We sell handling components by catalogue to machine builders and small automation shops. They need a pneumatic rotary actuator that swings a gripper or fixture half a turn between two repeatable ends, in pick-and-place machines that run all day. They bolt it to a frame, connect two hoses to a five-port valve that they already own, and set it up with hand tools.

Both end positions must be adjustable and free of play while air is on. Speed must be settable separately each way. The actuator must absorb the tooling's energy itself, as customers have no room for outside bumpers. The output face is the tooling's only support. Nothing has to hold the load when the air is off.

| Need | Target or limit |
|---|---|
| Volume | 1,500 a year |
| Swing | 180°, settable from 135° to 190° |
| Torque before friction | 4.1 N m at 6 bar, 6.8 N m at 10 bar |
| Top speed, light tooling | 3,600°/s |
| Load energy at each end | 2.4 J |
| Load along the shaft | 809 N (82.5 kg, upright shaft) |
| Load across the shaft, at the tooling face | 2,846 N |
| Air | 1.4 to 10 bar, 1/8 NPT fittings |
| Tooling screws | four 1/4-20 on a 38 mm circle |
| Frame screws, front or rear | four 1/4-20 on 55 × 45 mm |
| Position sensing | customer's reed switches, for a T-slot with a 3.6 mm neck, 6 mm wide inside |
| Size over everything | 360 × 100 × 100 mm |
| Mass | 3.2 kg |
| Surroundings | 5 to 60 °C, indoors |
| Works cost | US$300 |

The designer's answer:

## What the loads ask for

The side load is the hardest on the shaft. It acts at the tooling face, 28.85 mm ahead of the front bearing's centre: 2,846 N × 28.85 mm = 82 N m.

Stopping is hardest on the teeth. Air keeps pushing while the load brakes, so the absorber must take more than 2.4 J.

## Turning air into half a turn

| Option | For | Against |
|---|---|---|
| Vane | short; a 20 mm radius needs about 42 mm of width | the vane's seal has corners, and nothing moves straight into an absorber |
| Two racks, both driven by air | balanced pinion | four pistons and seals; absorbers sit in the pressure |
| One driven rack, one free rack | two pistons; absorbers stay out of the pressure | one extra rack |

I take the third. The bore then sets the pinion, for 4.1 N m at 6 bar:

| Bore | Pitch radius | Travel for 180° | Result |
|---|---|---|---|
| 25 mm | 13.9 mm | 43.7 mm | body about 34 mm longer, which uses nearly all of the 360 mm |
| 32 mm | 8.5 mm | 26.7 mm | chosen |
| 40 mm | 5.4 mm | 17.1 mm | the side load puts about 540 MPa into a gear only 10.9 mm thick |

With 804 mm² of piston, torque is 0.6 MPa × 804 × 8.5 mm = 4.1 N m, and 6.8 N m at 10 bar. The pinion has 17 teeth of module 1.

## Pistons that only push

The pistons float against the rack's ends, so the teeth's side force cannot tilt them through a fastening. Each has one lip seal, to keep friction low at 1.4 bar. Acetal grows 0.11 mm more than the bore between 20 and 60 °C, so the pistons start with 0.3 mm of play.

The teeth push the drive rack outward with 804 N × tan 20° = 293 N. Two acetal pads carry that on the bore's wall.

The bearing seats break into the bore up to 23.5 mm from the pinion's axis. The 78 mm rack keeps the piston faces 24.9 mm away at full travel, so the seals never cross the openings.

## Ends without play

A stop at the rack's end would unload the teeth. Their 0.16 mm of backlash would then let the hub rock by 0.16 / 8.5 rad, about 1.1°. The stop therefore acts on the shaft: a one-lobed cam lands on one of two M8 screws, and air keeps the teeth loaded. At the 180° setting the screw takes 6.84 N m / 18 mm = 380 N. At 135° its inner edge lands about 13 mm out, which makes about 520 N.

The free rack meets an absorber for its last 5.85 mm, about 39° of swing. At 10 bar that is 2.4 J of load and 804 N × 5.85 mm = 4.7 J of air: 7.1 J against the absorber's 8 J. The mean force is 7.1 J / 5.85 mm = 1.21 kN. On 16 mm wide teeth this gives 1,210 / (16 × 1 × 0.30) = 250 MPa at the pinion's roots. The peak force will be higher, so the teeth's fatigue must be calculated from the absorber's force curve.

## One shaft, one tooth form

The cost aim rules out a separate gear, keys and keyways. The shaft is hobbed from end to end. Ground down to 17 mm, the same teeth become bearing journals and the spline for cam and hub.

At the front bearing the 14.5 mm root circle alone sees 82 N m / 299 mm³ = 274 MPa, under the 650 MPa yield of tempered 42CrMo4. The bending can reverse as the shaft swings, so fatigue at the roots has to be worked out. That journal has no groove.

Two 6303 bearings stand 49.3 mm apart. The front one takes 2,846 × (1 + 28.85 / 49.3) = 4.5 kN, and the braking racks can add (804 + 1,214) × 31.15 / 49.3 = 1.3 kN: 5.8 kN against a static rating of about 6.5 kN. It also locates the shaft; the rear one floats.

Two cone-point screws bear on one flank of a vee groove and draw the hub onto the front inner ring.

## Housing, air and switches

The body holds about 445 cm³ of metal: 1.2 kg in aluminium, but 3.5 kg in steel, over the limit by itself. An extrusion brings the switch slot and both rough bores along, which serves the cost aim better than milling them from solid. Die casting needs a dearer tool and risks pores in the honed bore.

One end cap serves both ends, turned over. It holds the port, an absorber and a flow control. Incoming air folds a check seal; exhaust must pass the needle's 2.2 mm seat, so each needle sets the speed one way. Four M5 screws hold each cap. The upper two lie level with the piston bore and take 1,018 / 2 = 510 N each from the pressure; the lower two lie level with the absorber and take 1,214 / 2 = 610 N each from braking.

| Piece | Material | Process | What it asks of the shape |
|---|---|---|---|
| Body | 6063-T6 | extruded, milled, honed, hard anodised | slot parallel to the bores |
| End caps | 6061-T6 | milled, anodised | straight drilled airways |
| Pinion | 42CrMo4 | turned, hobbed, hardened, ground | one tooth form throughout |
| Drive rack | 42CrMo4 | milled, teeth hardened | straight gaps |
| Lower rack | 42CrMo4 | turned, toothed, hardened, ground | centre holes |
| Stop cam | 42CrMo4 | milled, broached, lobe hardened | through spline |
| Hub | 7075-T6 | turned, broached | through spline |
| Pistons | acetal | turned | round |
| Wear pads | acetal | injection moulded | 2° draft |
| Locating and spline seals | nitrile | compression moulded | simple parting |
| Flow cartridges | brass C260 | turned, rim rolled | thin rim |
| Needles | stainless 303 | turned, broached | round |
| Needle keepers | brass C360 | turned | round |

Bearings, absorbers, magnets, lip seals, O-rings, rings and screws are bought.

## Hoses, assembly and service

There are two hoses and no wiring of our own. Switches enter the slot through an 8 mm hole, because the caps cover its ends.

1. Slide both racks in and hold them at mid-stroke with one setting plate.
2. Pass the shaft, with its front bearing, through both meshes from the front, and fit the ring.
3. Add cam, washer, O-ring, rear bearing and ring from behind.
4. Fit pistons, locating seals and caps, then stop screws and absorbers.
5. Fit the spline seal and hub.

In service, leave the stop screws in when a cap comes off. Without them the hub can wind a piston's seal out of the bore.

## Check against the brief

| Target | Verdict |
|---|---|
| 1,500 a year | not shown: machine hours for about 30 a week are still to be planned |
| Swing | met: 180°, 135° to 190° |
| Torque | met: 4.1 and 6.8 N m before friction |
| 3,600°/s | to be tested; the rack then runs at 0.53 m/s |
| 2.4 J | absorbers met by calculation: 7.1 of 8 J at 10 bar; heat per hour to be checked with their maker; tooth fatigue to be calculated; tooth wear to be tested |
| 809 N along | ring lip met at about 2 MPa shear, of about 100 at yield; the hub's grip, estimated at 3.5 kN, to be tested |
| 2,846 N across | shaft and bearings met statically: 274 of 650 MPa, 5.8 of 6.5 kN at the mean braking force; bearing load at the peak force and shaft fatigue to be calculated; hub joint and bearing life to be tested |
| No play at the ends | met while the outside torque stays below the air's |
| 1.4 to 10 bar | 10 bar met: 7 MPa in the 2.4 mm wall under the slot, of 170 at yield; low-pressure start to be tested |
| Fittings, screws, switches | fits met; switching through the wall to be tested |
| Size | met: 324 × 88 × 90 mm at the outermost settings |
| Mass | met by estimate: 2.84 kg complete, 0.3 kg over the planned 2.54 kg; to be weighed |
| 5 to 60 °C | piston play met, 0.19 mm left; seals to be tested |
| US$300 | not costed, which must be done before release; served by the extrusion, the common cap and the one-piece shaft |

The trade-offs:

- The heaviest loads need the needle within about a quarter turn of its seat.
- Each absorber must be reset with its stop screw.
- The hub indexes in 21.2° steps.
- The front frame holes have only 6.35 mm of full thread, as the piston bore lies behind two of them; their tightening torque and grip against the side load remain to be calculated.
- Flank pressure in a 10 bar stop is estimated at 1,000 MPa, so tooth wear needs a life test.

design.py (build123d, millimetres) builds the pieces and their assembly, and ends with product, the parts list, where each made piece names the folder of its shop programs. Its other words: bodies: what moves as one, the first standing still; joins: how the copies of a body hold; joints: a tree, each at 0 in the pose drawn; after: joints that move first; holds_by: the pair that keeps a setting, or hand, or load; flexible: thin and springy; stops: copies that meet at the end of a range; couples: gears, screws, belts and cables; followers: pushed along until they touch; order: each copy with the way it comes from, and how far; show: about six seconds of the product at work; stands: false if it is held, hung or bolted down; mounted: what a wall, door or bench holds; set: formed after fitting; carries: the load of its use; yearly: how many are made in a year; spec: the ratings, loads, sizes and flows of such a product; drives: what moves each axis; tools: tool points with their payload. Part 1 of 2:

FILE: design.py
"""Pneumatic rack-and-pinion rotary actuator: 32 mm bore, 180 degrees, with hub, flow controls and shock absorbers.

It lies on its hub. The pinion runs along z and the bores along y; ports and adjusters face +x (the top).
"""
from math import acos, cos, pi, radians, sin, sqrt, tan

from build123d import *


# Threads: major diameter, pitch, tap drill
M5, M8 = (5, 0.8, 4.2), (8, 1.25, 6.8)
M3_FINE, M10_FINE, M20_FINE = (3, 0.35, 2.65), (10, 0.75, 9.25), (20, 1.5, 18.5)
UNC_1_4 = (6.35, 1.27, 5.1)  # 1/4-20 UNC, ASME B1.1
# The ports take 1/8 NPT fittings, whose taper wedges in the 9.34 pitch diameter of a straight Dryseal thread
NPSF_1_8 = (9.95, 0.941, 8.7)  # 1/8-27 NPSF, ASME B1.20.3, as the taps are parallel

# Gearing: 804 mm2 of piston on a pitch radius of 8.5 give 0.68 N m a bar
MODULE, TEETH = 1, 17
PRESSURE_ANGLE, BACKLASH = 20, 0.08  # off each member's teeth
PITCH_R, TOOTH_PITCH = MODULE * TEETH / 2, pi * MODULE
TIP_R, ROOT_R = PITCH_R + MODULE, PITCH_R - 1.25 * MODULE
RACK_TIP_X, RACK_ROOT_X = PITCH_R - MODULE, PITCH_R + 1.25 * MODULE
SWING, TRIM_OUT, TRIM_IN = 90, 5, 22.5  # each way from the middle as set, and what each end can gain or lose
FULL_SWING = SWING + TRIM_OUT
MM_PER_DEGREE = radians(PITCH_R)
TRAVEL, FULL_TRAVEL = SWING * MM_PER_DEGREE, FULL_SWING * MM_PER_DEGREE

# Body: origin on the pinion's axis in the front face
BODY_L, BODY_H, BODY_D, BODY_CHAMFER = 143.5, 68.5, 73, 1
BOTTOM_X = -29.5
TOP_X, END_Y = BOTTOM_X + BODY_H, BODY_L / 2
LEAD_IN, EDGE = 0.4, 0.3
BORE_D, BORE_X, BORE_Z = 32, 17, 30
BORE_LEAD = 1  # length of the 30 degree lead-in for the piston seal
LOWER_BORE_D, LOWER_X = 19, -13.5
NOSE_ROOM_D, NOSE_ROOM_DEPTH = 21, 15  # room for the absorber's nose
SLOT_NECK, SLOT_LIP, SLOT_W, SLOT_DEPTH, SLOT_R = 3.6, 1.4, 6, 3.6, 0.4
SLOT_ENTRY_D = 8  # the caps close the slot's ends, so a switch's nut goes in here
BEARING_BORE, BEARING_D, BEARING_W, BEARING_SPAN = 17, 47, 14, 49.3  # 6303-2RS
BEARING_SINK = (BODY_D - BEARING_SPAN - BEARING_W) / 2
# Only the inner rings are pressed. The front bearing locates the shaft, between a shoulder and its ring; the rear one floats
SEAT_D, SEAT_DEPTH = BEARING_D + 0.012, BEARING_SINK + BEARING_W  # H7
SHOULDER_D, CAM_ROOM_DEPTH = 41, 32
RING_T, RING_GROOVE_D, RING_GROOVE_W = 1.75, 49.5, 1.85  # DIN 472, 47 mm
FRONT_RING_SINK, REAR_RING_SINK = (BEARING_SINK - RING_T - play for play in (0.05, 0.25))
MOUNT_X, MOUNT_Y = 45, 55
FRONT_THREAD, REAR_THREAD, TAP_LEAD, CHIP_ROOM = 6.35, 12.7, 3 * UNC_1_4[1], 2  # full thread, and what lies beyond it
FRONT_TAPPED, REAR_TAPPED = FRONT_THREAD + TAP_LEAD, REAR_THREAD + TAP_LEAD
BOLT_Y, BOLT_Z, BOLT_D, BOLT_HEAD_D, BOLT_HEAD_DEPTH = 76, 57, 6.8, 10.5, 7  # for 1/4 inch socket screws
DOWEL_D, DOWEL_DEPTH, FRONT_DOWEL_Y = 5, 5, -47
BOTTOM_DOWEL_Y = 24
STOP_Y, STOP_Z, STOP_THREAD = 18, 48, 34

# End cap: origin in its inner face, level with the pinion, on the plane of the bores
CAP_H, CAP_W, CAP_T, CAP_CHAMFER, CAP_TOP_X = 65, 57.5, 19.5, 3, 37.5
CAP_SCREW_L, CAP_SCREW_THREAD, CAP_SCREW_DRILL, CAP_SCREW_CLEAR = 25, 12.5, 15, 5.5
CAP_SCREW_SPAN, CAP_HEAD_D, CAP_HEAD_DEPTH = 45.5, 9.5, 5.1
CAP_SCREWS = [(x, side * CAP_SCREW_SPAN / 2) for x in (BORE_X, LOWER_X) for side in (1, -1)]
PORT_Y, PORT_Z, VALVE_Z = 10 - CAP_T, -8, 8
PORT_THREAD, PORT_DRILL = 9, 25
PLUG_SINK, BALL_D, BALL_MOUTH_D, BALL_SINK = 7.5, 5, 5.6, 2.7
BALL_MOUTH_DEPTH, BALL_SEAT_D, BALL_SEAT_DEPTH = 1.2, 4.95, 5.5
CROSS_D, CROSS_DEPTH, CROSS_SLANT = 3.2, 36.5, 22  # from the plug, under the cartridge's thread, to the port
PLUG = Pos(CAP_TOP_X - PLUG_SINK, PORT_Y, CAP_W / 2) * Rot(0, CROSS_SLANT, 0)
GLAND_D, GLAND_DEPTH = 10.6, 1.3  # for the cartridge's O-ring
VALVE_THREAD, GALLERY_DEPTH, CHECK_BORE_D, CHECK_BORE_DEPTH = 13, 20, 8, 30
CHECK_LEAD = 0.8  # length of the 30 degree lead-in for the check seal
OUTLET_D, OUTLET_SINK = 4, 27.5
SEAL_SEAT_D, SEAL_SEAT_DEPTH = 36, 2

# Locating seal and pistons
SEAL_BORE, SEAL_FLANGE_T, SEAL_SPIGOT_L = 28, 2.5, 3
PISTON_D, PISTON_L, PISTON_LAND = 31.7, 14, 5  # acetal gains 0.17 on the bore at 82 C
CUP_BORE, CUP_W, CUP_GROOVE_W = 24, 5.5, 6

# Racks: origin on the pinion's axis, on the plane of the bores
RACK_L, RACK_W, RACK_BACK_X, RACK_GAPS = 78, 18, 29, 24
PAD_L, PAD_W, PAD_R, PAD_Y = 26, 18, 15.95, 25
PAD_GROOVES, PAD_GROOVE_PITCH, PAD_GROOVE_W, PAD_GROOVE_DEPTH = 3, 6, 2, 1.2
PEG_D, PEG_PLAY, PEG_L, PEG_SPAN, PEG_HOLE_DEPTH = 3, 0.2, 2.5, 18, 3.5
MAGNET_D, MAGNET_L, MAGNET_SINK, MAGNET_Y = 6, 5, 2, 6
MAGNET_POCKET_D = MAGNET_D + 0.2
LOWER_RACK_D = LOWER_BORE_D - 0.1  # teeth 16 wide at the pitch line; the hard coat takes 0.025 of its play
LOWER_GAPS = 23  # with caps and stop screws off, the hub winds either piston's seal out of the bore
# Timing: the racks are equally long, so one setting plate holds both at mid-stroke, with a tongue on the lower rack's flat.
# The marks on racks and cam then lie in line, seen through the open rear seat
LOWER_RACK_L = RACK_L
MARK_D, MARK_DEPTH, RACK_MARK_X, CAM_MARK_X = 2, 0.6, 16, 11
TOOTH_LEAD = 1  # on the ends of the teeth that slide into mesh

# Hub, pinion and cam
HUB_D, HUB_T, HUB_GAP, HUB_CHAMFER = 50, 16, 1, 0.5
HUB_CIRCLE, HUB_HEAD_D, HUB_HEAD_DEPTH = 38, 9, 5.5  # for No. 10 or M5 socket heads, put in with the hub off
COLLAR_D, SPLINE_GLAND_D, SPLINE_GLAND_DEPTH = 26, 22.5, 1.2
SPLINE_SEAL_D, SPLINE_SEAL_T, SPLINE_SEAL_GRIP = 21, 1.5, 0.1
HUB_SCREW_L, HUB_SCREW_Z, HUB_SCREW_TIP_D = 16, HUB_T / 2, 2  # ISO 4027 M8
HUB_SCREW_ANGLES = [180 - k * 360 / TEETH for k in (0, 4)]
VEE_APEX_R, VEE_ROOT_R, VEE_DRAW = 5.5, 1.2, 0.3  # the 90 degree groove lies nearer the bearing than the screws
VEE_Z = HUB_SCREW_Z + VEE_DRAW
HUB_SCREW_TIP_R = VEE_APEX_R + VEE_DRAW + HUB_SCREW_TIP_D / 2
FRONT_Z = HUB_T + HUB_GAP
AXIS_Z = FRONT_Z + BORE_Z
JOURNAL_D = BEARING_BORE + 0.012  # m5
SPLINE_BORE, SPLINE_MOUTH_D = 15.7, 17.6  # the bore clears the fillets that the hob leaves
SPLINE_PLAY, FLANK_PLAY = 0.15, 0.03  # the spline is free at its tips and bears on its flanks
WASHER_D, WASHER_T = 24, 1  # DIN 988
CAM_D, CAM_T, LOBE_R, LOBE_W, LOBE_ROOT_R = 27, 11, 22.5, 13, 3.5
PINION_SINK = 4
PINION_FROM = 0.4  # so that tooling seats on the hub alone
PINION_TO = FRONT_Z + BODY_D - PINION_SINK
GEAR_FROM = FRONT_Z + SEAT_DEPTH + WASHER_T
GEAR_TO = FRONT_Z + BODY_D - SEAT_DEPTH - WASHER_T - CAM_T
BEARING_Z = [FRONT_Z + BEARING_SINK, FRONT_Z + BODY_D - SEAT_DEPTH]
HUB_L, PINION_SEAL_Z = BEARING_Z[0], BEARING_Z[1] + BEARING_W / 2
PINION_GROOVE_D, PINION_GROOVE_W, PINION_CORD = 14, 2.4, 1.8
CENTRE_D = 3
CENTRE_DEPTH = CENTRE_D / 2 / tan(radians(30))
INNER_RING_D, OUTER_RING_BORE, SHIELD_SINK, SHIELD_T = 26.5, 39.6, 0.4, 1
SHIELD_LIP_W, SHIELD_LIP_T = 1, 0.3
RING_ANGLE, RING_BORE, RING_OFFSET = 200, 42.5, 0.9
EYE_R, EYE_ANGLE, EYE_D, EYE_HOLE_D = 20.4, 18, 5.8, 2.5

# Flow control: origin on its axis in the cap's top face; depths run down from there
HEX_AF, HEX_H = 12, 3.5
NECK_D, CARTRIDGE_THREAD, WAIST_D, CARTRIDGE_L = 9, 11.8, 6.5, 25
CHECK_GROOVE_D, CHECK_GROOVE_AT, CHECK_GROOVE_W, CHECK_W = 4.8, 21.5, 2.5, 2.3
BACKING_D, BACKING_W = 7.6, 1.2  # backs the check seal's whole heel, and leaves 4.9 mm2 for incoming air
GUIDE_D, GUIDE_END, NEEDLE_NUT_END = 4, 6.5, 14.2  # reamed guide and thread run on past the shut needle
SIDE_HOLE_D, SIDE_HOLE_AT = 2.4, 13.4
SEAT_AT, ORIFICE_D, ORIFICE_L, THROAT_D = 15.2, 2.2, 1.5, 2.6  # wide open, it empties a stroke within 0.05 s
KEEPER_D, KEEPER_PLAY, KEEPER_BORE, KEEPER_L = 6, 0.05, 3.55, 2
RIM_D, RIM_BORE, RIM_T = 7.4, 4.6, 0.7  # as rolled over the keeper
RIM_H = RIM_T * (RIM_D ** 2 - RIM_BORE ** 2) / (RIM_D ** 2 - KEEPER_D ** 2)  # as turned
NEEDLE_HEAD_D, NEEDLE_PROUD = 3.4, 8
NEEDLE_D, NEEDLE_KEY, NEEDLE_KEY_DEPTH = GUIDE_D - 0.06, 1.5, 2
NEEDLE_GROOVE_D, NEEDLE_GROOVE_Z, NEEDLE_GROOVE_W, SMALL_CORD = 2.5, -2.3, 1.4, 1
SHOULDER_AT, NEEDLE_THREAD_AT, NEEDLE_THREAD_END = 3.8, 5.1, 11.5
STEM_D, STEM_END, POINT_D, POINT_END = 2.5, 13.1, 1, 16.6
NEEDLE_SHUT, NEEDLE_OPEN = -4 * 360, 6 * 360
KEEPER_Z = HEX_H - KEEPER_L
LAND_Z = KEEPER_Z - NEEDLE_OPEN / 360 * M3_FINE[1]

# Stops and shock absorbers
STOP_L, STOP_NUT_AF, STOP_NUT_T = 50, 13, 6.8
STOP_IN = 5.5  # takes 22.5 degrees off an end
STOP_OUT = sqrt(LOBE_R ** 2 - (LOBE_W / 2) ** 2) * sin(radians(TRIM_OUT)) - LOBE_W / 2 * (1 - cos(radians(TRIM_OUT)))
STOP_RANGE = [360 * mm / M8[1] for mm in (-STOP_IN, STOP_OUT)]
ABSORBER_RANGE = [360 * trim * MM_PER_DEGREE / M20_FINE[1] for trim in (-TRIM_IN, TRIM_OUT)]  # it is reset with its stop screw
UNLOCK, UNJAM = 5 * 360, 3 * 360  # each nut is run back before its screw or absorber is set
ABSORBER_L, ABSORBER_STROKE, ABSORBER_SPARE = 100, 6.35, 0.5
TAIL_D, TAIL_L, FLATS_AF, FLATS_L = 17, 6, 17.5, 12.7
FILL_SEAT_D, FILL_HEAD_D, FILL_KEY, FILL_DEPTH = 8.2, 7, 2.5, 1.5
ROD_D, BUTTON_D, BUTTON_L = 6, 12.7, 8.5
JAM_NUT_AF, JAM_NUT_T = 23, 6
THREAD_DEPTH, THREAD_ROOT_W = 0.9, 0.25
NOSE_Y = LOWER_RACK_L / 2 + TRAVEL + BUTTON_L + ABSORBER_SPARE

UP = (Align.CENTER, Align.CENTER, Align.MIN)
DOWN = (Align.CENTER, Align.CENTER, Align.MAX)
MOUNT_HOLES = [(i * MOUNT_X / 2, j * MOUNT_Y / 2) for i, j in ((1, 1), (-1, 1), (-1, -1), (1, -1))]
BOLT_HOLES = [(i * BOLT_Y / 2, (BODY_D + j * BOLT_Z) / 2) for i, j in ((1, 1), (-1, 1), (-1, -1), (1, -1))]
PEG_HOLES = [i * PAD_Y + j * PEG_SPAN / 2 for i in (-1, 1) for j in (-1, 1)]


def polar(r, angle):
    return r * cos(angle), r * sin(angle)


HUB_HOLES = [polar(HUB_CIRCLE / 2, radians(45 + 90 * k)) for k in range(4)]
HUB_SCREWS = [Pos(0, 0, HUB_SCREW_Z) * Rot(0, 0, angle) * Rot(0, 90, 0) for angle in HUB_SCREW_ANGLES]


def on_face(normal, *points):
    """Places on a face, each with its z along the face's outward normal."""
    return Locations(*[Plane(origin=point, z_dir=normal).location for point in points])


def sink(d, depth):
    """A flat-bottomed hole at each current place."""
    Cylinder(d / 2, depth, align=DOWN, mode=Mode.SUBTRACT)


def lead_in(d, depth=LEAD_IN, angle=45):
    """A chamfer on the mouth of the hole at each current place."""
    Cone(d / 2, d / 2 + depth * tan(radians(angle)), depth, align=DOWN, mode=Mode.SUBTRACT)


def tapped(thread, length, drilled):
    sink(thread[0], length)
    sink(thread[2], drilled)
    lead_in(thread[0], EDGE)


def flank(r, play=0):
    """Half the angle that a pinion tooth takes up at radius r; radial below the base circle."""
    alpha = radians(PRESSURE_ANGLE)
    at = acos(min(PITCH_R * cos(alpha) / r, 1))
    return (TOOTH_PITCH / 2 - BACKLASH + 2 * play) / (2 * PITCH_R) + tan(alpha) - alpha - tan(at) + at


def flank_radii(inner, outer):
    base = PITCH_R * cos(radians(PRESSURE_ANGLE))
    return inner, base, (base + outer) / 2, outer


def toothed(inner, outer, play=0):
    """The pinion's section between two radii, with a gap on the x axis."""
    upper = [polar(r, flank(r, play)) for r in flank_radii(inner - 0.5, outer)]
    lower = [(x, -y) for x, y in upper]
    with BuildSketch(mode=Mode.PRIVATE) as tooth:
        with BuildLine():
            Polyline(lower[1], lower[0], upper[0], upper[1])
            ThreePointArc(*upper[1:])
            ThreePointArc(upper[3], (outer, 0), lower[3])
            ThreePointArc(*lower[:0:-1])
        make_face()
    with BuildSketch(mode=Mode.PRIVATE) as section:
        Circle(inner)
        with PolarLocations(0, TEETH, start_angle=180 / TEETH):
            add(tooth.sketch)
    return section.sketch


def spline_hole():
    return toothed(SPLINE_BORE / 2, JOURNAL_D / 2 + SPLINE_PLAY, FLANK_PLAY)


def rack_gaps(count, side):
    """The gaps of a rack on that side of the pinion, centred on it."""
    def half(x):
        return (TOOTH_PITCH / 2 + BACKLASH) / 2 + (PITCH_R - x) * tan(radians(PRESSURE_ANGLE))

    mouth = RACK_TIP_X - 0.2
    corners = [(mouth, -half(mouth)), (RACK_ROOT_X, -half(RACK_ROOT_X)), (RACK_ROOT_X, half(RACK_ROOT_X)), (mouth, half(mouth))]
    with BuildSketch(mode=Mode.PRIVATE) as gaps:
        with GridLocations(0, TOOTH_PITCH, 1, count):
            Polygon(*[(side * x, side * y) for x, y in corners], align=None)
    return gaps.sketch


def half_section(*points):
    """A section of (radius, z) points, to be revolved about z."""
    with BuildSketch(Plane.XZ, mode=Mode.PRIVATE) as section:
        with BuildLine():
            Polyline(*points, close=True)
        make_face()
    return section.sketch


def hexagon(across_flats, z=0):
    with BuildSketch(Plane.XY.offset(z), mode=Mode.PRIVATE) as section:
        RegularPolygon(across_flats / 2, 6, major_radius=False)
    return section.sketch


def body_profile():
    """The extrusion's outline in x and z, with the switch slot."""
    with BuildSketch(mode=Mode.PRIVATE) as profile:
        with Locations((BOTTOM_X, 0)):
            Rectangle(BODY_H, BODY_D, align=Align.MIN)
        chamfer(profile.vertices().group_by(Axis.X)[-1], BODY_CHAMFER)
        with Locations((TOP_X, BORE_Z)):
            Rectangle(2 * SLOT_DEPTH, SLOT_NECK, mode=Mode.SUBTRACT)
        with Locations((TOP_X - (SLOT_LIP + SLOT_DEPTH) / 2, BORE_Z)):
            RectangleRounded(SLOT_DEPTH - SLOT_LIP, SLOT_W, SLOT_R, mode=Mode.SUBTRACT)
    return profile.sketch


def make_body():
    with BuildPart() as body:
        extrude(Plane.XZ * body_profile(), END_Y, both=True)
        # Piston bore, lower rack's bore and cap screws, from both ends
        for end in (-1, 1):
            with on_face((0, end, 0), (BORE_X, end * END_Y, BORE_Z)):
                sink(BORE_D, BODY_L)
                lead_in(BORE_D, BORE_LEAD, 30)
            with on_face((0, end, 0), (LOWER_X, end * END_Y, BORE_Z)):
                sink(LOWER_BORE_D, BODY_L)
                sink(NOSE_ROOM_D, NOSE_ROOM_DEPTH)
                lead_in(NOSE_ROOM_D)
            with on_face((0, end, 0), (LOWER_X, end * (END_Y - NOSE_ROOM_DEPTH), BORE_Z)):
                lead_in(LOWER_BORE_D)
            with on_face((0, end, 0), *[(x, end * END_Y, BORE_Z + z) for x, z in CAP_SCREWS]):
                tapped(M5, CAP_SCREW_THREAD, CAP_SCREW_DRILL)
        # Bearing seats, ring grooves and mounting holes, front and rear; the rear seat runs on as the cam's room
        for way, z, seat, ring, mount in ((-1, 0, SEAT_DEPTH, FRONT_RING_SINK, FRONT_TAPPED),
                                          (1, BODY_D, CAM_ROOM_DEPTH, REAR_RING_SINK, REAR_TAPPED)):
            with on_face((0, 0, way), (0, 0, z)):
                sink(SHOULDER_D, BODY_D)
                sink(SEAT_D, seat)
                lead_in(SEAT_D)
            with on_face((0, 0, way), (0, 0, z - way * ring)):
                sink(RING_GROOVE_D, RING_GROOVE_W)
            with on_face((0, 0, way), *[(x, y, z) for x, y in MOUNT_HOLES]):
                tapped(UNC_1_4, mount, mount + CHIP_ROOM)
        # Top: switch entry, stop screws and through bolts
        with on_face((1, 0, 0), (TOP_X, 0, BORE_Z)):
            sink(SLOT_ENTRY_D, SLOT_DEPTH)
        with on_face((1, 0, 0), (TOP_X, -STOP_Y, STOP_Z), (TOP_X, STOP_Y, STOP_Z)):
            sink(M8[0], STOP_THREAD)
            lead_in(M8[0], EDGE)
        with on_face((1, 0, 0), *[(TOP_X, y, z) for y, z in BOLT_HOLES]):
            CounterBoreHole(BOLT_D / 2, BOLT_HEAD_D / 2, BOLT_HEAD_DEPTH)
        # Dowel holes in the front and the bottom
        with on_face((0, 0, -1), (0, FRONT_DOWEL_Y, 0)):
            sink(DOWEL_D, DOWEL_DEPTH)
            lead_in(DOWEL_D, EDGE)
        with on_face((-1, 0, 0), (BOTTOM_X, -BOTTOM_DOWEL_Y, BORE_Z), (BOTTOM_X, BOTTOM_DOWEL_Y, BORE_Z)):
            sink(DOWEL_D, DOWEL_DEPTH)
            lead_in(DOWEL_D, EDGE)
    return body.part


def make_end_cap():
    with BuildPart() as cap:
        with BuildSketch(Plane.XZ) as outline:
            with Locations((CAP_TOP_X - CAP_H / 2, 0)):
                Rectangle(CAP_H, CAP_W)
            chamfer(outline.vertices(), CAP_CHAMFER)
        extrude(amount=CAP_T)
        chamfer(cap.edges().filter_by(Plane.XZ), EDGE)
        with on_face((0, -1, 0), *[(x, -CAP_T, z) for x, z in CAP_SCREWS]):
            CounterBoreHole(CAP_SCREW_CLEAR / 2, CAP_HEAD_D / 2, CAP_HEAD_DEPTH)
        with on_face((0, -1, 0), (LOWER_X, -CAP_T, 0)):
            sink(M20_FINE[0], CAP_T)
            lead_in(M20_FINE[0], EDGE)
        with on_face((0, 1, 0), (BORE_X, 0, 0)):
            sink(SEAL_SEAT_D, SEAL_SEAT_DEPTH)
            lead_in(SEAL_SEAT_D, EDGE)
        # The air's way: port, cross drilling, valve cavity, outlet to the bore
        with on_face((1, 0, 0), (CAP_TOP_X, PORT_Y, PORT_Z)):
            tapped(NPSF_1_8, PORT_THREAD, PORT_DRILL)
        with Locations(PLUG):
            Cylinder(BALL_MOUTH_D / 2, 2 * BALL_MOUTH_DEPTH, mode=Mode.SUBTRACT)
            sink(BALL_SEAT_D, BALL_SEAT_DEPTH)
            sink(CROSS_D, CROSS_DEPTH)
        with Locations(PLUG * Pos(0, 0, -BALL_MOUTH_DEPTH)):
            lead_in(0, BALL_MOUTH_D / 2 / tan(radians(59)), 59)
        with on_face((1, 0, 0), (CAP_TOP_X, PORT_Y, VALVE_Z)):
            sink(GLAND_D, GLAND_DEPTH)
            lead_in(GLAND_D, EDGE)
            tapped(M10_FINE, VALVE_THREAD, GALLERY_DEPTH)
            sink(CHECK_BORE_D, CHECK_BORE_DEPTH)
        with on_face((1, 0, 0), (CAP_TOP_X - GALLERY_DEPTH, PORT_Y, VALVE_Z)):
            lead_in(CHECK_BORE_D, CHECK_LEAD, 30)
        with on_face((0, 1, 0), (CAP_TOP_X - OUTLET_SINK, 0, VALVE_Z)):
            sink(OUTLET_D, -PORT_Y)
    return cap.part


def make_locating_seal():
    """The spigot (below z = 0) enters the bore; the flange centres the cap, which squeezes it by a fifth."""
    with BuildPart() as seal:
        Cylinder(SEAL_SEAT_D / 2, SEAL_FLANGE_T, align=UP)
        Cylinder(BORE_D / 2, SEAL_SPIGOT_L, align=DOWN)
        chamfer(seal.edges().filter_by(GeomType.CIRCLE).sort_by(Axis.Z)[0], LEAD_IN)
        Hole(SEAL_BORE / 2)
    return seal.part


def make_piston():
    """The face at z = 0 bears on the rack."""
    with BuildPart() as piston:
        Cylinder(PISTON_D / 2, PISTON_L, align=UP)
        chamfer(piston.edges().filter_by(GeomType.CIRCLE), LEAD_IN)
        with BuildSketch(Plane.XY.offset(PISTON_LAND)):
            Circle(BORE_D / 2)
            Circle(CUP_BORE / 2, mode=Mode.SUBTRACT)
        extrude(amount=CUP_GROOVE_W, mode=Mode.SUBTRACT)
    return piston.part


def make_drive_rack():
    with BuildPart() as rack:
        with Locations(((RACK_TIP_X + RACK_BACK_X) / 2, 0, 0)):
            Box(RACK_BACK_X - RACK_TIP_X, RACK_L, RACK_W)
        chamfer(rack.edges().group_by(Axis.X)[0].sort_by(Axis.Z)[0], TOOTH_LEAD)
        extrude(rack_gaps(RACK_GAPS, 1), RACK_W, both=True, mode=Mode.SUBTRACT)
        with on_face((1, 0, 0), *[(RACK_BACK_X, y, 0) for y in PEG_HOLES]):
            sink(PEG_D, PEG_HOLE_DEPTH)
            lead_in(PEG_D)
        with on_face((1, 0, 0), (RACK_BACK_X, -MAGNET_Y, 0), (RACK_BACK_X, MAGNET_Y, 0)):
            sink(MAGNET_POCKET_D, MAGNET_SINK)
        with Locations((RACK_MARK_X, 0, RACK_W / 2)):
            sink(MARK_D, MARK_DEPTH)
    return rack.part


def make_wear_pad():
    """Its flat (z = 0) lies on the rack's back, which takes it along by two pegs; the bore, in which its greased crown runs, keeps it there."""
    centre = BORE_X - RACK_BACK_X
    with BuildPart() as pad:
        with BuildSketch():
            Rectangle(PAD_W, PAD_L)
        extrude(amount=centre + PAD_R + 1, taper=2)
        with Locations((0, 0, centre)):
            Cylinder(PAD_R, 2 * PAD_L, rotation=(90, 0, 0), mode=Mode.INTERSECT)
        with BuildSketch(Plane.YZ) as grooves:
            with Locations((0, centre + PAD_R)), GridLocations(PAD_GROOVE_PITCH, 0, PAD_GROOVES, 1):
                Trapezoid(PAD_GROOVE_W, 2 * PAD_GROOVE_DEPTH, 85, rotation=180)
            fillet(grooves.vertices().group_by(Axis.Y)[0], PAD_GROOVE_DEPTH / 2)
        extrude(amount=PAD_W, both=True, mode=Mode.SUBTRACT)
        with GridLocations(0, PEG_SPAN, 1, 2):
            Cylinder((PEG_D - PEG_PLAY) / 2, PEG_L, align=DOWN)
        chamfer(pad.edges().group_by(Axis.Z)[0], LEAD_IN)
        fillet(pad.edges().filter_by(GeomType.CIRCLE).filter_by_position(Axis.Z, -0.01, 0.01), EDGE)
    return pad.part


def make_lower_rack():
    """Carries the load's energy from the pinion to the absorbers. Its flat runs through, and vents the rooms at its ends."""
    with BuildPart() as rack:
        with Locations((LOWER_X, 0, 0)):
            Cylinder(LOWER_RACK_D / 2, LOWER_RACK_L, rotation=(90, 0, 0))
        chamfer(rack.edges().filter_by(GeomType.CIRCLE), 2 * LEAD_IN)
        Box(2 * RACK_TIP_X, BODY_L, LOWER_BORE_D, mode=Mode.SUBTRACT)
        for end in (-1, 1):
            with on_face((0, end, 0), (LOWER_X, end * LOWER_RACK_L / 2, 0)):
                lead_in(0, CENTRE_DEPTH, 30)  # centre holes for grinding
        extrude(rack_gaps(LOWER_GAPS, -1), LOWER_BORE_D, both=True, mode=Mode.SUBTRACT)
        with Locations((LOWER_X, 0, LOWER_RACK_D / 2)):
            sink(MARK_D, MARK_DEPTH)
    return rack.part


def make_pinion():
    """The teeth run from end to end; ground down, they are the journals and the spline for cam and hub.

    Only the rear journal has a seal groove: the front one carries the side load's 82 N m, and is left whole.
    """
    r, reach = JOURNAL_D / 2, TIP_R - VEE_APEX_R
    with BuildPart() as pinion:
        revolve(half_section((0, PINION_FROM), (r - LEAD_IN, PINION_FROM), (r, PINION_FROM + LEAD_IN),
                             (r, GEAR_FROM), (TIP_R, GEAR_FROM), (TIP_R, GEAR_TO), (r, GEAR_TO + TIP_R - r),
                             (r, PINION_TO - LEAD_IN), (r - LEAD_IN, PINION_TO), (0, PINION_TO)), Axis.Z)
        extrude(toothed(ROOT_R, TIP_R + 0.1), PINION_TO, dir=(0, 0, 1), mode=Mode.INTERSECT)
        with BuildSketch(Plane.XY.offset(PINION_SEAL_Z)):
            Circle(TIP_R)
            Circle(PINION_GROOVE_D / 2, mode=Mode.SUBTRACT)
        extrude(amount=PINION_GROOVE_W / 2, both=True, mode=Mode.SUBTRACT)
        with BuildSketch(Plane.XZ) as vee:
            Polygon((VEE_APEX_R, VEE_Z), (TIP_R, VEE_Z - reach), (TIP_R, VEE_Z + reach), align=None)
            fillet(vee.vertices().sort_by(Axis.X)[0], VEE_ROOT_R)
        revolve(axis=Axis.Z, mode=Mode.SUBTRACT)
        for way, z in ((-1, PINION_FROM), (1, PINION_TO)):
            with on_face((0, 0, way), (0, 0, z)):
                lead_in(0, CENTRE_DEPTH, 30)  # centre holes for hobbing and grinding
    return pinion.part


def cam_outline():
    with BuildSketch(mode=Mode.PRIVATE) as outline:
        Rectangle(2 * LOBE_R, LOBE_W, align=(Align.MAX, Align.CENTER))
        Circle(LOBE_R, mode=Mode.INTERSECT)
        Circle(CAM_D / 2)
        fillet(outline.vertices().filter_by_position(Axis.X, -CAM_D / 2, -1), LOBE_ROOT_R)
    return outline.sketch


def make_stop_cam():
    """Its countersink seats on the chamfered ends of the gear's teeth."""
    with BuildPart() as cam:
        extrude(cam_outline(), CAM_T, dir=(0, 0, 1))
        extrude(spline_hole(), CAM_T, dir=(0, 0, 1), mode=Mode.SUBTRACT)
        with on_face((0, 0, -1), (0, 0, 0)):
            lead_in(0, TIP_R)
        with Locations((CAM_MARK_X, 0, CAM_T)):
            sink(MARK_D, MARK_DEPTH)
    return cam.part


def make_hub():
    """The tooling face is z = 0. The spline drives and indexes it.

    Two cone points bear on the outer flank of the pinion's groove: they draw the collar against the front bearing's
    inner ring, and wedge the spline's flanks, which takes up its play both ways.
    """
    with BuildPart() as hub:
        Cylinder(HUB_D / 2, HUB_T, align=UP)
        chamfer(hub.edges().filter_by(GeomType.CIRCLE), HUB_CHAMFER)
        Cylinder(COLLAR_D / 2, HUB_L, align=UP)
        chamfer(hub.edges().sort_by(Axis.Z)[-1], EDGE)
        extrude(spline_hole(), HUB_L, dir=(0, 0, 1), mode=Mode.SUBTRACT)
        with Locations((0, 0, HUB_L)):
            sink(SPLINE_GLAND_D, SPLINE_GLAND_DEPTH)
        with Locations((0, 0, HUB_L - SPLINE_GLAND_DEPTH)):
            lead_in(0, SPLINE_MOUTH_D / 2)
        with Locations(*[(x, y, HUB_T) for x, y in HUB_HOLES]):
            CounterBoreHole(UNC_1_4[0] / 2, HUB_HEAD_D / 2, HUB_HEAD_DEPTH)
        with on_face((0, 0, -1), *[(x, y, 0) for x, y in HUB_HOLES]):
            lead_in(UNC_1_4[0], EDGE)
        with Locations(*[at * Pos(0, 0, HUB_D / 2) for at in HUB_SCREWS]):
            sink(M8[0], HUB_D / 2 - HUB_SCREW_TIP_R)
    return hub.part


def make_spline_seal():
    """Fills the tooth gaps outside the front bearing; the hub's collar squeezes it by a fifth against the inner ring."""
    teeth = toothed(ROOT_R - SPLINE_SEAL_GRIP, JOURNAL_D / 2 - SPLINE_SEAL_GRIP, -SPLINE_SEAL_GRIP)
    with BuildPart() as seal:
        Cylinder(SPLINE_SEAL_D / 2, SPLINE_SEAL_T, align=UP)
        extrude(teeth, SPLINE_SEAL_T, dir=(0, 0, 1), mode=Mode.SUBTRACT)
    return seal.part


def make_flow_cartridge(rolled=True):
    """The rim on its head stands upright until needle and keeper are in, and is then rolled over the keeper."""
    groove_end = CHECK_GROOVE_AT + CHECK_GROOVE_W
    rim_bore, rim_h = (RIM_BORE, RIM_T) if rolled else (KEEPER_D, RIM_H)
    r, waist = M10_FINE[0] / 2, WAIST_D / 2
    with BuildPart() as cartridge:
        extrude(hexagon(HEX_AF), HEX_H)
        revolve(half_section((HEX_AF / 2 - 0.2, HEX_H), (HEX_AF / 2 + 1.2, HEX_H), (HEX_AF / 2 + 1.2, HEX_H - 0.8)),
                Axis.Z, mode=Mode.SUBTRACT)
        revolve(half_section((0, 0), (NECK_D / 2, 0), (NECK_D / 2, -GLAND_DEPTH), (r, -GLAND_DEPTH),
                             (r, 0.5 - CARTRIDGE_THREAD), (r - 0.5, -CARTRIDGE_THREAD), (waist, -CARTRIDGE_THREAD),
                             (waist, -CHECK_GROOVE_AT), (CHECK_GROOVE_D / 2, -CHECK_GROOVE_AT),
                             (CHECK_GROOVE_D / 2, -groove_end), (waist, -groove_end), (waist, -CARTRIDGE_L),
                             (0, -CARTRIDGE_L)), Axis.Z)
        with Locations((0, 0, -CHECK_GROOVE_AT)):
            Cylinder(BACKING_D / 2, BACKING_W, align=UP)
        with Locations((0, 0, HEX_H)):
            sink(KEEPER_D, KEEPER_L)
            sink(GUIDE_D, HEX_H + GUIDE_END)
            tapped(M3_FINE, HEX_H + NEEDLE_NUT_END, HEX_H + SEAT_AT)
            Hole(ORIFICE_D / 2)
        with Locations((0, 0, -SEAT_AT - ORIFICE_L)):
            sink(THROAT_D, CARTRIDGE_L)
        with on_face((0, 1, 0), (0, 0, -SIDE_HOLE_AT)):
            Hole(SIDE_HOLE_D / 2)
        with Locations((0, 0, KEEPER_Z)):
            lead_in(GUIDE_D, EDGE)
        with BuildSketch(Plane.XY.offset(HEX_H)):
            Circle(RIM_D / 2)
            Circle(rim_bore / 2, mode=Mode.SUBTRACT)
        extrude(amount=rim_h)
        if rolled:
            fillet(cartridge.edges().group_by(Axis.Z)[-1], EDGE)
    return cartridge.part


def make_needle_keeper():
    """Shut into the cartridge's head by its rolled rim, so that the needle can't be wound out under pressure."""
    with BuildPart() as keeper:
        Cylinder((KEEPER_D - KEEPER_PLAY) / 2, KEEPER_L, align=UP)
        chamfer(keeper.edges().sort_by(Axis.Z)[0], EDGE)
        Hole(KEEPER_BORE / 2)
    return keeper.part


def make_needle():
    """Drawn four turns off its seat, about the cartridge's origin; the drag of its O-ring keeps the setting."""
    head, r, crest, stem, groove = NEEDLE_HEAD_D / 2, NEEDLE_D / 2, M3_FINE[0] / 2, STEM_D / 2, NEEDLE_GROOVE_D / 2
    above, below = NEEDLE_GROOVE_Z + NEEDLE_GROOVE_W / 2, NEEDLE_GROOVE_Z - NEEDLE_GROOVE_W / 2
    with BuildPart() as needle:
        revolve(half_section((0, NEEDLE_PROUD), (head - EDGE, NEEDLE_PROUD), (head, NEEDLE_PROUD - EDGE),
                             (head, LAND_Z), (r, LAND_Z),
                             (r, above), (groove, above), (groove, below), (r, below), (r, -SHOULDER_AT),
                             (stem, -SHOULDER_AT), (stem, -NEEDLE_THREAD_AT), (crest, -NEEDLE_THREAD_AT),
                             (crest, EDGE - NEEDLE_THREAD_END), (stem, -NEEDLE_THREAD_END),
                             (stem, -STEM_END), (POINT_D / 2, -POINT_END), (0, -POINT_END)), Axis.Z)
        extrude(hexagon(NEEDLE_KEY, NEEDLE_PROUD), -NEEDLE_KEY_DEPTH, mode=Mode.SUBTRACT)
        with Locations((0, 0, NEEDLE_PROUD)):
            sink(NEEDLE_KEY, NEEDLE_KEY_DEPTH + 0.5)
    return needle.part


# Bought parts

def make_cap_screw(d, length, head_d, key):
    with BuildPart() as screw:
        Cylinder(head_d / 2, d, align=UP)
        Cylinder(d / 2, length, align=DOWN)
        rims = screw.edges().filter_by(GeomType.CIRCLE).sort_by(Axis.Z)
        chamfer([rims[0], rims[-1]], d / 10)
        extrude(hexagon(key, d), -0.55 * d, mode=Mode.SUBTRACT)
    return screw.part


def make_stop_screw():
    with BuildPart() as screw:
        Cylinder(M8[0] / 2, STOP_L, align=DOWN)
        chamfer(screw.edges().filter_by(GeomType.CIRCLE), 0.6)
        extrude(hexagon(4), -5, mode=Mode.SUBTRACT)
    return screw.part


def make_hub_screw():
    with BuildPart() as screw:
        Cylinder(M8[0] / 2, HUB_SCREW_L, align=DOWN)
        chamfer(screw.edges().sort_by(Axis.Z)[-1], 0.6)
        chamfer(screw.edges().sort_by(Axis.Z)[0], (M8[0] - HUB_SCREW_TIP_D) / 2)
        extrude(hexagon(4), -5, mode=Mode.SUBTRACT)
    return screw.part


def make_nut(d, across_flats, height):
    flat, corner = across_flats / 2 - 0.2, 0.56 * across_flats
    drop = (corner - flat) * tan(radians(30))
    with BuildPart() as nut:
        revolve(half_section((d / 2, 0), (flat, 0), (corner, drop), (corner, height - drop), (flat, height), (d / 2, height)), Axis.Z)
        extrude(hexagon(across_flats), height, mode=Mode.INTERSECT)
    return nut.part


def make_ring(bore, d, height, edge=0):
    with BuildPart() as ring:
        Cylinder(d / 2, height, align=UP)
        Hole(bore / 2)
        if edge:
            chamfer(ring.edges().filter_by(GeomType.CIRCLE).sort_by(SortBy.RADIUS)[:2], edge)
    return ring.part


def make_outer_ring():
    """With the room of balls and cage, and a recess for the seal on each side."""
    with BuildPart() as ring:
        Cylinder(BEARING_D / 2, BEARING_W, align=UP)
        chamfer(ring.edges().filter_by(GeomType.CIRCLE), 0.6)
        Hole(INNER_RING_D / 2 + 0.05)
        for way, z in ((-1, 0), (1, BEARING_W)):
            with on_face((0, 0, way), (0, 0, z)):
                sink(OUTER_RING_BORE, SHIELD_SINK + SHIELD_T)
    return ring.part


def make_bearing_seal():
    """Thinner at the lip that runs on the inner ring."""
    with BuildPart() as seal:
        Cylinder(OUTER_RING_BORE / 2, SHIELD_T, align=UP)
        Hole(INNER_RING_D / 2 + 0.05)
        for way, z in ((-1, 0), (1, SHIELD_T)):
            with on_face((0, 0, way), (0, 0, z)):
                sink(INNER_RING_D + 2 * SHIELD_LIP_W, (SHIELD_T - SHIELD_LIP_T) / 2)
    return seal.part


def make_retaining_ring():
    """DIN 472 as it sits in its groove, with its gap toward +x."""
    eyes = [polar(EYE_R, radians(angle)) for angle in (-EYE_ANGLE, EYE_ANGLE)]
    with BuildPart() as ring:
        with BuildSketch():
            Circle(RING_GROOVE_D / 2)
            with Locations((RING_OFFSET, 0)):
                Circle(RING_BORE / 2, mode=Mode.SUBTRACT)
            Polygon((0, 0), *[(2 * x, 2 * y) for x, y in eyes], align=None, mode=Mode.SUBTRACT)
            with Locations(*eyes):
                Circle(EYE_D / 2)
                Circle(EYE_HOLE_D / 2, mode=Mode.SUBTRACT)
        extrude(amount=RING_T)
    return ring.part


def make_o_ring(bore, cord):
    with BuildPart() as ring:
        Torus((bore + cord) / 2, cord / 2)
    return ring.part


def make_lip_seal(bore, d, width):
    """A U-cup with its heel on z = 0 and its lips spread as moulded."""
    r, s = bore / 2, (d - bore) / 2
    shape = [(0, 0), (0.87, 0), (0.87, 0.35), (1.12, 0.9), (0.85, 1), (0.6, 0.45), (0.4, 0.45), (0.2, 1), (-0.05, 0.9), (0, 0.35)]
    with BuildPart() as seal:
        revolve(half_section(*[(r + u * s, v * width) for u, v in shape]), Axis.Z)
    return seal.part


def make_ball():
    with BuildPart() as ball:
        Sphere(BALL_D / 2)
    return ball.part


def make_magnet():
    with BuildPart() as magnet:
        Cylinder(MAGNET_D / 2, MAGNET_L, align=UP)
    return magnet.part


def make_absorber():
    """Its nose is z = 0; spanner flats and the oil filling screw are at the tail."""
    threaded, crest, pitch = ABSORBER_L - TAIL_L, M20_FINE[0] / 2, M20_FINE[1]
    turns = int((NOSE_Y + threaded - END_Y - CAP_T - JAM_NUT_T) / pitch)
    with BuildPart() as absorber:
        Cylinder(crest, threaded, align=UP)
        chamfer(absorber.edges().filter_by(GeomType.CIRCLE), 1)
        Cylinder(TAIL_D / 2, ABSORBER_L, align=UP)
        fillet(absorber.edges().sort_by(Axis.Z)[-1], 1)
        with BuildSketch(Plane.XZ):
            with Locations((crest, threaded - (turns + 1) * pitch / 2)), GridLocations(0, pitch, 1, turns):
                Trapezoid(THREAD_ROOT_W + 4 * THREAD_DEPTH * tan(radians(30)), 2 * THREAD_DEPTH, 60, rotation=90)
        revolve(axis=Axis.Z, mode=Mode.SUBTRACT)
        with Locations((0, 0, threaded)), GridLocations(0, FLATS_AF + 4, 1, 2):
            Box(M20_FINE[0], 4, FLATS_L, align=DOWN, mode=Mode.SUBTRACT)
        with BuildSketch(Plane.XY.offset(ABSORBER_L)):
            Circle(FILL_SEAT_D / 2)
            Circle(FILL_HEAD_D / 2, mode=Mode.SUBTRACT)
            RegularPolygon(FILL_KEY / 2, 6, major_radius=False)
        extrude(amount=-FILL_DEPTH, mode=Mode.SUBTRACT)
        with on_face((0, 0, -1), (0, 0, 0)):
            sink(ROD_D + 0.05, 3 * ABSORBER_STROKE)
    return absorber.part


def make_plunger():
    """Extended by the absorber's own spring, about the absorber's origin."""
    with BuildPart() as plunger:
        with Locations((0, 0, -ABSORBER_STROKE)):
            Cylinder(BUTTON_D / 2, BUTTON_L, align=DOWN)
            chamfer(plunger.edges().sort_by(Axis.Z)[0], 1)
            Cylinder(ROD_D / 2, 3 * ABSORBER_STROKE, align=UP)
    return plunger.part

if __name__ == "__main__":
    # Each end's pieces are placed for the near end; the far end is the same, turned over about x
    ends = [Pos(0, 0, AXIS_Z) * Rot(turn, 0, 0) for turn in (0, 180)]
    outward, topward = Rot(90, 0, 0), Rot(0, 90, 0)
    caps = [end * Pos(0, -END_Y, 0) for end in ends]
    pistons = [end * Pos(BORE_X, -RACK_L / 2, 0) * outward for end in ends]
    valves = [cap * Pos(CAP_TOP_X, PORT_Y, VALVE_Z) * topward for cap in caps]
    absorbers = [end * Pos(LOWER_X, -NOSE_Y, 0) * outward for end in ends]
    stops = [Pos(0, y, FRONT_Z + STOP_Z) * topward for y in (-STOP_Y, STOP_Y)]
    rings = [FRONT_Z + FRONT_RING_SINK, FRONT_Z + BODY_D - REAR_RING_SINK - RING_T]
    shields = [z + up for z in BEARING_Z for up in (SHIELD_SINK, BEARING_W - SHIELD_SINK - SHIELD_T)]

    end_cap, locating_seal, piston, wear_pad = make_end_cap(), make_locating_seal(), make_piston(), make_wear_pad()
    cartridge, needle, keeper = make_flow_cartridge(), make_needle(), make_needle_keeper()
    ball, magnet = make_ball(), make_magnet()
    outer_ring, inner_ring = make_outer_ring(), make_ring(BEARING_BORE, INNER_RING_D, BEARING_W, 0.8)
    shield, retaining_ring = make_bearing_seal(), make_retaining_ring()
    washer, pinion_seal = make_ring(BEARING_BORE + 0.1, WASHER_D, WASHER_T), make_o_ring(PINION_GROOVE_D, PINION_CORD)
    piston_seal, check_seal = make_lip_seal(CUP_BORE, BORE_D, CUP_W), make_lip_seal(CHECK_GROOVE_D, CHECK_BORE_D, CHECK_W)
    cartridge_ring, needle_ring = make_o_ring(NECK_D, SMALL_CORD), make_o_ring(NEEDLE_GROOVE_D, SMALL_CORD)
    cap_screw, hub_screw = make_cap_screw(M5[0], CAP_SCREW_L, 8.5, 4), make_hub_screw()
    stop_screw, stop_nut = make_stop_screw(), make_nut(M8[0], STOP_NUT_AF, STOP_NUT_T)
    absorber, plunger, jam_nut = make_absorber(), make_plunger(), make_nut(M20_FINE[0], JAM_NUT_AF, JAM_NUT_T)

    assembly = Compound(children=[
        Pos(0, 0, FRONT_Z) * make_body(),  # Body-1
        *[at * end_cap for at in caps],  # End cap
        *[at * Pos(x, CAP_HEAD_DEPTH - CAP_T, z) * outward * cap_screw for at in caps for x, z in CAP_SCREWS],  # Cap screw
        *[at * Pos(BORE_X, 0, 0) * outward * locating_seal for at in caps],  # Locating seal
        *[at * PLUG * Pos(0, 0, -BALL_SINK) * ball for at in caps],  # Ball plug
        *[at * cartridge for at in valves],  # Flow cartridge
        *[at * Pos(0, 0, -GLAND_DEPTH / 2) * cartridge_ring for at in valves],  # Cartridge O-ring
        *[at * Pos(0, 0, -CHECK_GROOVE_AT) * Rot(180, 0, 0) * check_seal for at in valves],  # Check seal
        *[at * needle for at in valves],  # Needle
        *[at * Pos(0, 0, NEEDLE_GROOVE_Z) * needle_ring for at in valves],  # Needle O-ring
        *[at * Pos(0, 0, KEEPER_Z) * keeper for at in valves],  # Needle keeper
        *[at * piston for at in pistons],  # Piston
        *[at * Pos(0, 0, PISTON_LAND) * piston_seal for at in pistons],  # Piston seal
        Pos(0, 0, AXIS_Z) * make_drive_rack(),  # Drive rack-1
        *[Pos(RACK_BACK_X, y, AXIS_Z) * topward * wear_pad for y in (-PAD_Y, PAD_Y)],  # Wear pad
        *[Pos(RACK_BACK_X - MAGNET_SINK, y, AXIS_Z) * topward * magnet for y in (-MAGNET_Y, MAGNET_Y)],  # Magnet
        Pos(0, 0, AXIS_Z) * make_lower_rack(),  # Lower rack-1
        Pos(0, 0, 0) * make_pinion(),  # Pinion-1
        Pos(0, 0, GEAR_TO) * make_stop_cam(),  # Stop cam-1
        *[Pos(0, 0, z) * washer for z in (GEAR_FROM - WASHER_T, GEAR_TO + CAM_T)],  # Thrust washer
        Pos(0, 0, PINION_SEAL_Z) * pinion_seal,  # Pinion seal-1
        Pos(0, 0, HUB_L - SPLINE_SEAL_T) * make_spline_seal(),  # Spline seal-1
        *[Pos(0, 0, z) * outer_ring for z in BEARING_Z],  # Bearing outer ring
        *[Pos(0, 0, z) * inner_ring for z in BEARING_Z],  # Bearing inner ring
        *[Pos(0, 0, z) * shield for z in shields],  # Bearing seal
        *[Pos(0, 0, z) * Rot(0, 0, RING_ANGLE) * retaining_ring for z in rings],  # Retaining ring
        Pos(0, 0, 0) * make_hub(),  # Hub-1
        *[at * Pos(0, 0, HUB_SCREW_TIP_R + HUB_SCREW_L) * hub_screw for at in HUB_SCREWS],  # Hub screw
        *[at * Pos(0, 0, LOBE_W / 2 + STOP_L) * stop_screw for at in stops],  # Stop screw
        *[at * Pos(0, 0, TOP_X) * stop_nut for at in stops],  # Lock nut
        *[at * absorber for at in absorbers],  # Shock absorber
        *[at * plunger for at in absorbers],  # Absorber plunger
        *[at * Pos(LOWER_X, -CAP_T, 0) * outward * Rot(0, 0, 30) * jam_nut for at in caps],  # Absorber nut
    ])


def thread(size, male, start, end):
    return {"male": male, "d": size[0], "pitch": size[1], "from": list(start), "to": list(end)}


def put(copies, way, travel):
    return {"put": copies if isinstance(copies, list) else [copies], "from": way, "travel": travel}


def bearing(n):
    return [f"Bearing outer ring-{n}", f"Bearing inner ring-{n}", f"Bearing seal-{2 * n - 1}", f"Bearing seal-{2 * n}"]


def end_steps(n, side, way):
    """Piston, flow control and cap of one end, then its stop screw and absorber."""
    out, top = [0, way, 0], [1, 0, 0]
    slanted = [sin(radians(CROSS_SLANT)), 0, -way * cos(radians(CROSS_SLANT))]
    return [
        {"group": f"{side} piston", "steps": [{"put": [f"Piston-{n}"]}, put(f"Piston seal-{n}", out, 15)]},
        put(f"@{side} piston", out, 40),
        put(f"Locating seal-{n}", out, 10),
        {"group": f"{side} needle", "steps": [{"put": [f"Needle-{n}"]}, put(f"Needle O-ring-{n}", top, 15)]},
        {"group": f"{side} flow control", "steps": [
            {"put": [f"Flow cartridge-{n}"]}, put(f"@{side} needle", top, 25), put(f"Needle keeper-{n}", top, 10),
            put(f"Cartridge O-ring-{n}", [-1, 0, 0], 30), put(f"Check seal-{n}", [-1, 0, 0], 10)]},
        {"group": f"{side} cap", "steps": [
            {"put": [f"End cap-{n}"]}, put(f"Ball plug-{n}", slanted, 10), put(f"@{side} flow control", top, 30)]},
        put(f"@{side} cap", out, 20),
        put([f"Cap screw-{4 * n - k}" for k in range(4)], out, 35),
        put(f"Stop screw-{n}", top, 40),
        put(f"Lock nut-{n}", top, 25),
        put([f"Shock absorber-{n}", f"Absorber plunger-{n}"], out, 55),
        put(f"Absorber nut-{n}", out, 80),
    ]


ENDS = [(1, "near", -1), (2, "far", 1)]
BEARING = "sealed ball bearing 6303-2RS C3, 17 x 47 x 14"
ABSORBER = "hydraulic shock absorber M20 x 1.5, 6.35 mm stroke, 8 J a stroke, with return spring"  # 2.4 J of load, 4.7 J of air at 10 bar
STEEL = "alloy steel 42CrMo4"  # bought quenched and tempered to about 30 HRC

product = {
    "name": "Pneumatic rack-and-pinion rotary actuator, 32 mm bore, 180 degrees",
    "yearly": 1500,
    "pieces": {
        "Body": {"folder": "body", "material": "aluminium 6063-T6", "finish": "#7a756f hard anodised", "threads": [
            thread(M8, False, (TOP_X, y, STOP_Z), (TOP_X - STOP_THREAD, y, STOP_Z)) for y in (-STOP_Y, STOP_Y)]},
        "End cap": {"folder": "end_cap", "material": "aluminium 6061-T6", "finish": "#dcdcda anodised", "threads": [
            thread(M10_FINE, False, (CAP_TOP_X - GLAND_DEPTH, PORT_Y, VALVE_Z), (CAP_TOP_X - VALVE_THREAD, PORT_Y, VALVE_Z)),
            thread(NPSF_1_8, False, (CAP_TOP_X, PORT_Y, PORT_Z), (CAP_TOP_X - PORT_THREAD, PORT_Y, PORT_Z)),
            thread(M20_FINE, False, (LOWER_X, 0, 0), (LOWER_X, -CAP_T, 0))]},
        "Locating seal": {"folder": "locating_seal", "material": "rubber NBR", "finish": "black rubber"},
        "Spline seal": {"folder": "spline_seal", "material": "rubber NBR", "finish": "black rubber"},
        "Piston": {"folder": "piston", "material": "acetal (POM)", "finish": "white plastic"},
        "Drive rack": {"folder": "drive_rack", "material": STEEL, "finish": "steel"},
        "Wear pad": {"folder": "wear_pad", "material": "acetal (POM)", "finish": "white plastic"},
        "Lower rack": {"folder": "lower_rack", "material": STEEL, "finish": "steel"},
        "Pinion": {"folder": "pinion", "material": STEEL, "finish": "steel"},
        "Stop cam": {"folder": "stop_cam", "material": STEEL, "finish": "steel"},
        "Hub": {"folder": "hub", "material": "aluminium 7075-T6", "finish": "aluminium"},
        "Flow cartridge": {"folder": "flow_cartridge", "material": "brass C260", "finish": "brass", "set": True, "threads": [
            thread(M10_FINE, True, (0, 0, -GLAND_DEPTH), (0, 0, -CARTRIDGE_THREAD)),
            thread(M3_FINE, False, (0, 0, -GUIDE_END), (0, 0, -NEEDLE_NUT_END))]},
        "Needle": {"folder": "needle", "material": "stainless steel 303", "finish": "stainless steel", "threads": [
            thread(M3_FINE, True, (0, 0, -NEEDLE_THREAD_AT), (0, 0, -NEEDLE_THREAD_END))]},
        "Needle keeper": {"folder": "needle_keeper", "material": "brass C360", "finish": "brass"},
        "Cap screw": {"bought": f"ISO4762 M5x{CAP_SCREW_L}", "finish": "blackened steel"},
        "Hub screw": {"bought": f"cone point set screw ISO 4027, M8 x {HUB_SCREW_L}", "material": "steel", "finish": "blackened steel",
                      "grams": 4, "threads": [thread(M8, True, (0, 0, 0), (0, 0, (M8[0] - HUB_SCREW_TIP_D) / 2 - HUB_SCREW_L))]},
        "Stop screw": {"bought": f"ISO4026 M8x{STOP_L}", "finish": "blackened steel"},
        "Lock nut": {"bought": "ISO4032 M8", "finish": "blackened steel"},
        "Ball plug": {"bought": f"BALL {BALL_D}"},
        "Magnet": {"bought": f"MAGNET {MAGNET_D}x{MAGNET_L}"},
        "Pinion seal": {"bought": "ORING 14x1.8", "material": "rubber NBR"},
        "Cartridge O-ring": {"bought": "ORING 9x1", "material": "rubber NBR"},
        "Needle O-ring": {"bought": "ORING 2.5x1", "material": "rubber NBR"},
        "Piston seal": {"bought": "pneumatic U-cup lip seal 32 x 24 x 5.5", "material": "rubber NBR", "finish": "black rubber", "grams": 1.8},
        "Check seal": {"bought": "pneumatic U-cup lip seal 8 x 4.8 x 2.3", "material": "rubber NBR", "finish": "black rubber", "grams": 0.1},
        "Bearing outer ring": {"bought": BEARING, "material": "steel", "finish": "steel", "grams": 77},
        "Bearing inner ring": {"bought": BEARING, "material": "steel", "finish": "steel", "grams": 32},
        "Bearing seal": {"bought": BEARING, "material": "rubber NBR", "finish": "#55545a rubber", "grams": 1.5},
        "Retaining ring": {"bought": "internal circlip DIN 472 47 x 1.75", "material": "spring steel", "finish": "blackened steel",
                           "grams": 6.5, "flexible": True},
        "Thrust washer": {"bought": "shim washer DIN 988 17 x 24 x 1", "material": "steel", "finish": "steel", "grams": 1.8},
        "Shock absorber": {"bought": ABSORBER, "material": "steel", "finish": "#68666a steel", "grams": 138, "threads": [
            thread(M20_FINE, True, (0, 0, 0), (0, 0, ABSORBER_L - TAIL_L))]},
        "Absorber plunger": {"bought": ABSORBER, "material": "steel", "finish": "chrome", "grams": 12},
        "Absorber nut": {"bought": f"jam nut M20 x 1.5, {JAM_NUT_AF} across flats", "material": "steel", "finish": "#8a847a steel", "grams": 9,
                         "threads": [thread(M20_FINE, False, (0, 0, 0), (0, 0, JAM_NUT_T))]},
    },
    "bodies": {
        "housing": ["Body-1"],
        "output": ["Pinion-1", "Stop cam-1", "Hub-1", "Pinion seal-1", "Spline seal-1",
                   *[f"{name}-{n}" for name in ("Bearing inner ring", "Thrust washer", "Hub screw") for n in (1, 2)]],
        "drive rack": ["Drive rack-1", "Wear pad-1", "Wear pad-2", "Magnet-1", "Magnet-2"],
        "lower rack": ["Lower rack-1"],
        **{f"{side} piston": [f"Piston-{n}", f"Piston seal-{n}"] for n, side, _ in ENDS},
        **{f"{side} plunger": [f"Absorber plunger-{n}"] for n, side, _ in ENDS},
        **{f"{side} needle": [f"Needle-{n}", f"Needle O-ring-{n}"] for n, side, _ in ENDS},
        **{f"{side} stop": [f"Stop screw-{n}"] for n, side, _ in ENDS},
        **{f"{side} lock": [f"Lock nut-{n}"] for n, side, _ in ENDS},
        **{f"{side} absorber": [f"Shock absorber-{n}"] for n, side, _ in ENDS},
        **{f"{side} jam nut": [f"Absorber nut-{n}"] for n, side, _ in ENDS},
    },
    "joins": [join for n in (1, 2) for join in (
        [f"Bearing inner ring-{n}", "Pinion-1", "press"], [f"Ball plug-{n}", f"End cap-{n}", "press"],
        [f"Flow cartridge-{n}", f"Needle keeper-{n}", "stake"], [f"Magnet-{n}", "Drive rack-1", "glue"])],
    "joints": [
        # It is drawn set to 180 degrees; the whole 190 needs both stop screws and both absorbers backed out
        {"name": "swing", "type": "hinge", "on": "housing", "moves": "output", "at": [0, 0, AXIS_Z], "axis": [0, 0, 1],
         "range": [-FULL_SWING, FULL_SWING],
         "after": {f"{side} {name}": turn for _, side, _ in ENDS for name, turn in (("stop", STOP_RANGE[1]), ("absorber", ABSORBER_RANGE[1]))}},
        *[{"name": name, "type": "slide", "on": "housing", "moves": name, "at": [x, 0, AXIS_Z], "axis": [0, 1, 0],
           "range": [-FULL_TRAVEL, FULL_TRAVEL]} for name, x in (("drive rack", BORE_X), ("lower rack", LOWER_X))],
        *[joint for n, side, way in ENDS for joint in (
            {"name": f"{side} piston", "type": "slide", "on": "housing", "moves": f"{side} piston",
             "at": [BORE_X, way * (RACK_L + PISTON_L) / 2, AXIS_Z], "axis": [0, 1, 0], "range": [-FULL_TRAVEL, FULL_TRAVEL]},
            {"name": f"{side} absorber", "type": "screw", "on": "housing", "moves": f"{side} absorber",
             "at": [LOWER_X, way * END_Y, AXIS_Z], "axis": [0, way, 0], "pitch": M20_FINE[1], "range": ABSORBER_RANGE,
             "after": {f"{side} jam nut": UNJAM}, "holds_by": [f"Absorber nut-{n}", f"End cap-{n}"]},
            {"name": f"{side} jam nut", "type": "screw", "on": f"{side} absorber", "moves": f"{side} jam nut",
             "at": [LOWER_X, way * (END_Y + CAP_T), AXIS_Z], "axis": [0, way, 0], "pitch": M20_FINE[1], "range": [0, UNJAM]},
            {"name": f"{side} plunger", "type": "slide", "on": f"{side} absorber", "moves": f"{side} plunger",
             "at": [LOWER_X, way * NOSE_Y, AXIS_Z], "axis": [0, way, 0], "range": [0, ABSORBER_STROKE]},
            {"name": f"{side} needle", "type": "screw", "on": "housing", "moves": f"{side} needle",
             "at": [CAP_TOP_X, way * (END_Y - PORT_Y), AXIS_Z - way * VALVE_Z], "axis": [1, 0, 0], "pitch": M3_FINE[1],
             "range": [NEEDLE_SHUT, NEEDLE_OPEN], "holds_by": [f"Needle O-ring-{n}", f"Flow cartridge-{n}"]},
            {"name": f"{side} stop", "type": "screw", "on": "housing", "moves": f"{side} stop",
             "at": [TOP_X, way * STOP_Y, FRONT_Z + STOP_Z], "axis": [1, 0, 0], "pitch": M8[1],
             "range": STOP_RANGE, "after": {f"{side} lock": UNLOCK},
             "holds_by": [f"Lock nut-{n}", "Body-1"]},
            {"name": f"{side} lock", "type": "screw", "on": f"{side} stop", "moves": f"{side} lock",
             "at": [TOP_X, way * STOP_Y, FRONT_Z + STOP_Z], "axis": [1, 0, 0], "pitch": M8[1], "range": [0, UNLOCK]})],
    ],
    "stops": [{"joint": "swing", "at": -way * FULL_SWING, "between": ["Stop cam-1", f"Stop screw-{n}"]} for n, _, way in ENDS],
    "couples": [
        {"follows": "drive rack", "drive": "swing", "ratio": MM_PER_DEGREE, "between": ["Drive rack-1", "Pinion-1"]},
        {"follows": "lower rack", "drive": "swing", "ratio": -MM_PER_DEGREE, "between": ["Lower rack-1", "Pinion-1"]},
    ],
    # Each absorber's own spring keeps its plunger out. What keeps a floating piston on the rack is air, not a spring
    "followers": [follower for n, side, way in ENDS for follower in (
        {"joint": f"{side} piston", "between": [f"Piston-{n}", "Drive rack-1"], "toward": -way},
        {"joint": f"{side} plunger", "between": [f"Absorber plunger-{n}", "Lower rack-1"], "toward": -1})],
    # Supply: air at 1.4 to 10 bar from the host's five-port valve. Nothing is electric, and without air nothing holds the hub.
    "drives": [{"joint": "swing", "by": ["Body-1", "Piston-1"], "rated": 4.1, "peak": 6.8, "speed": 3600, "brake": False}],
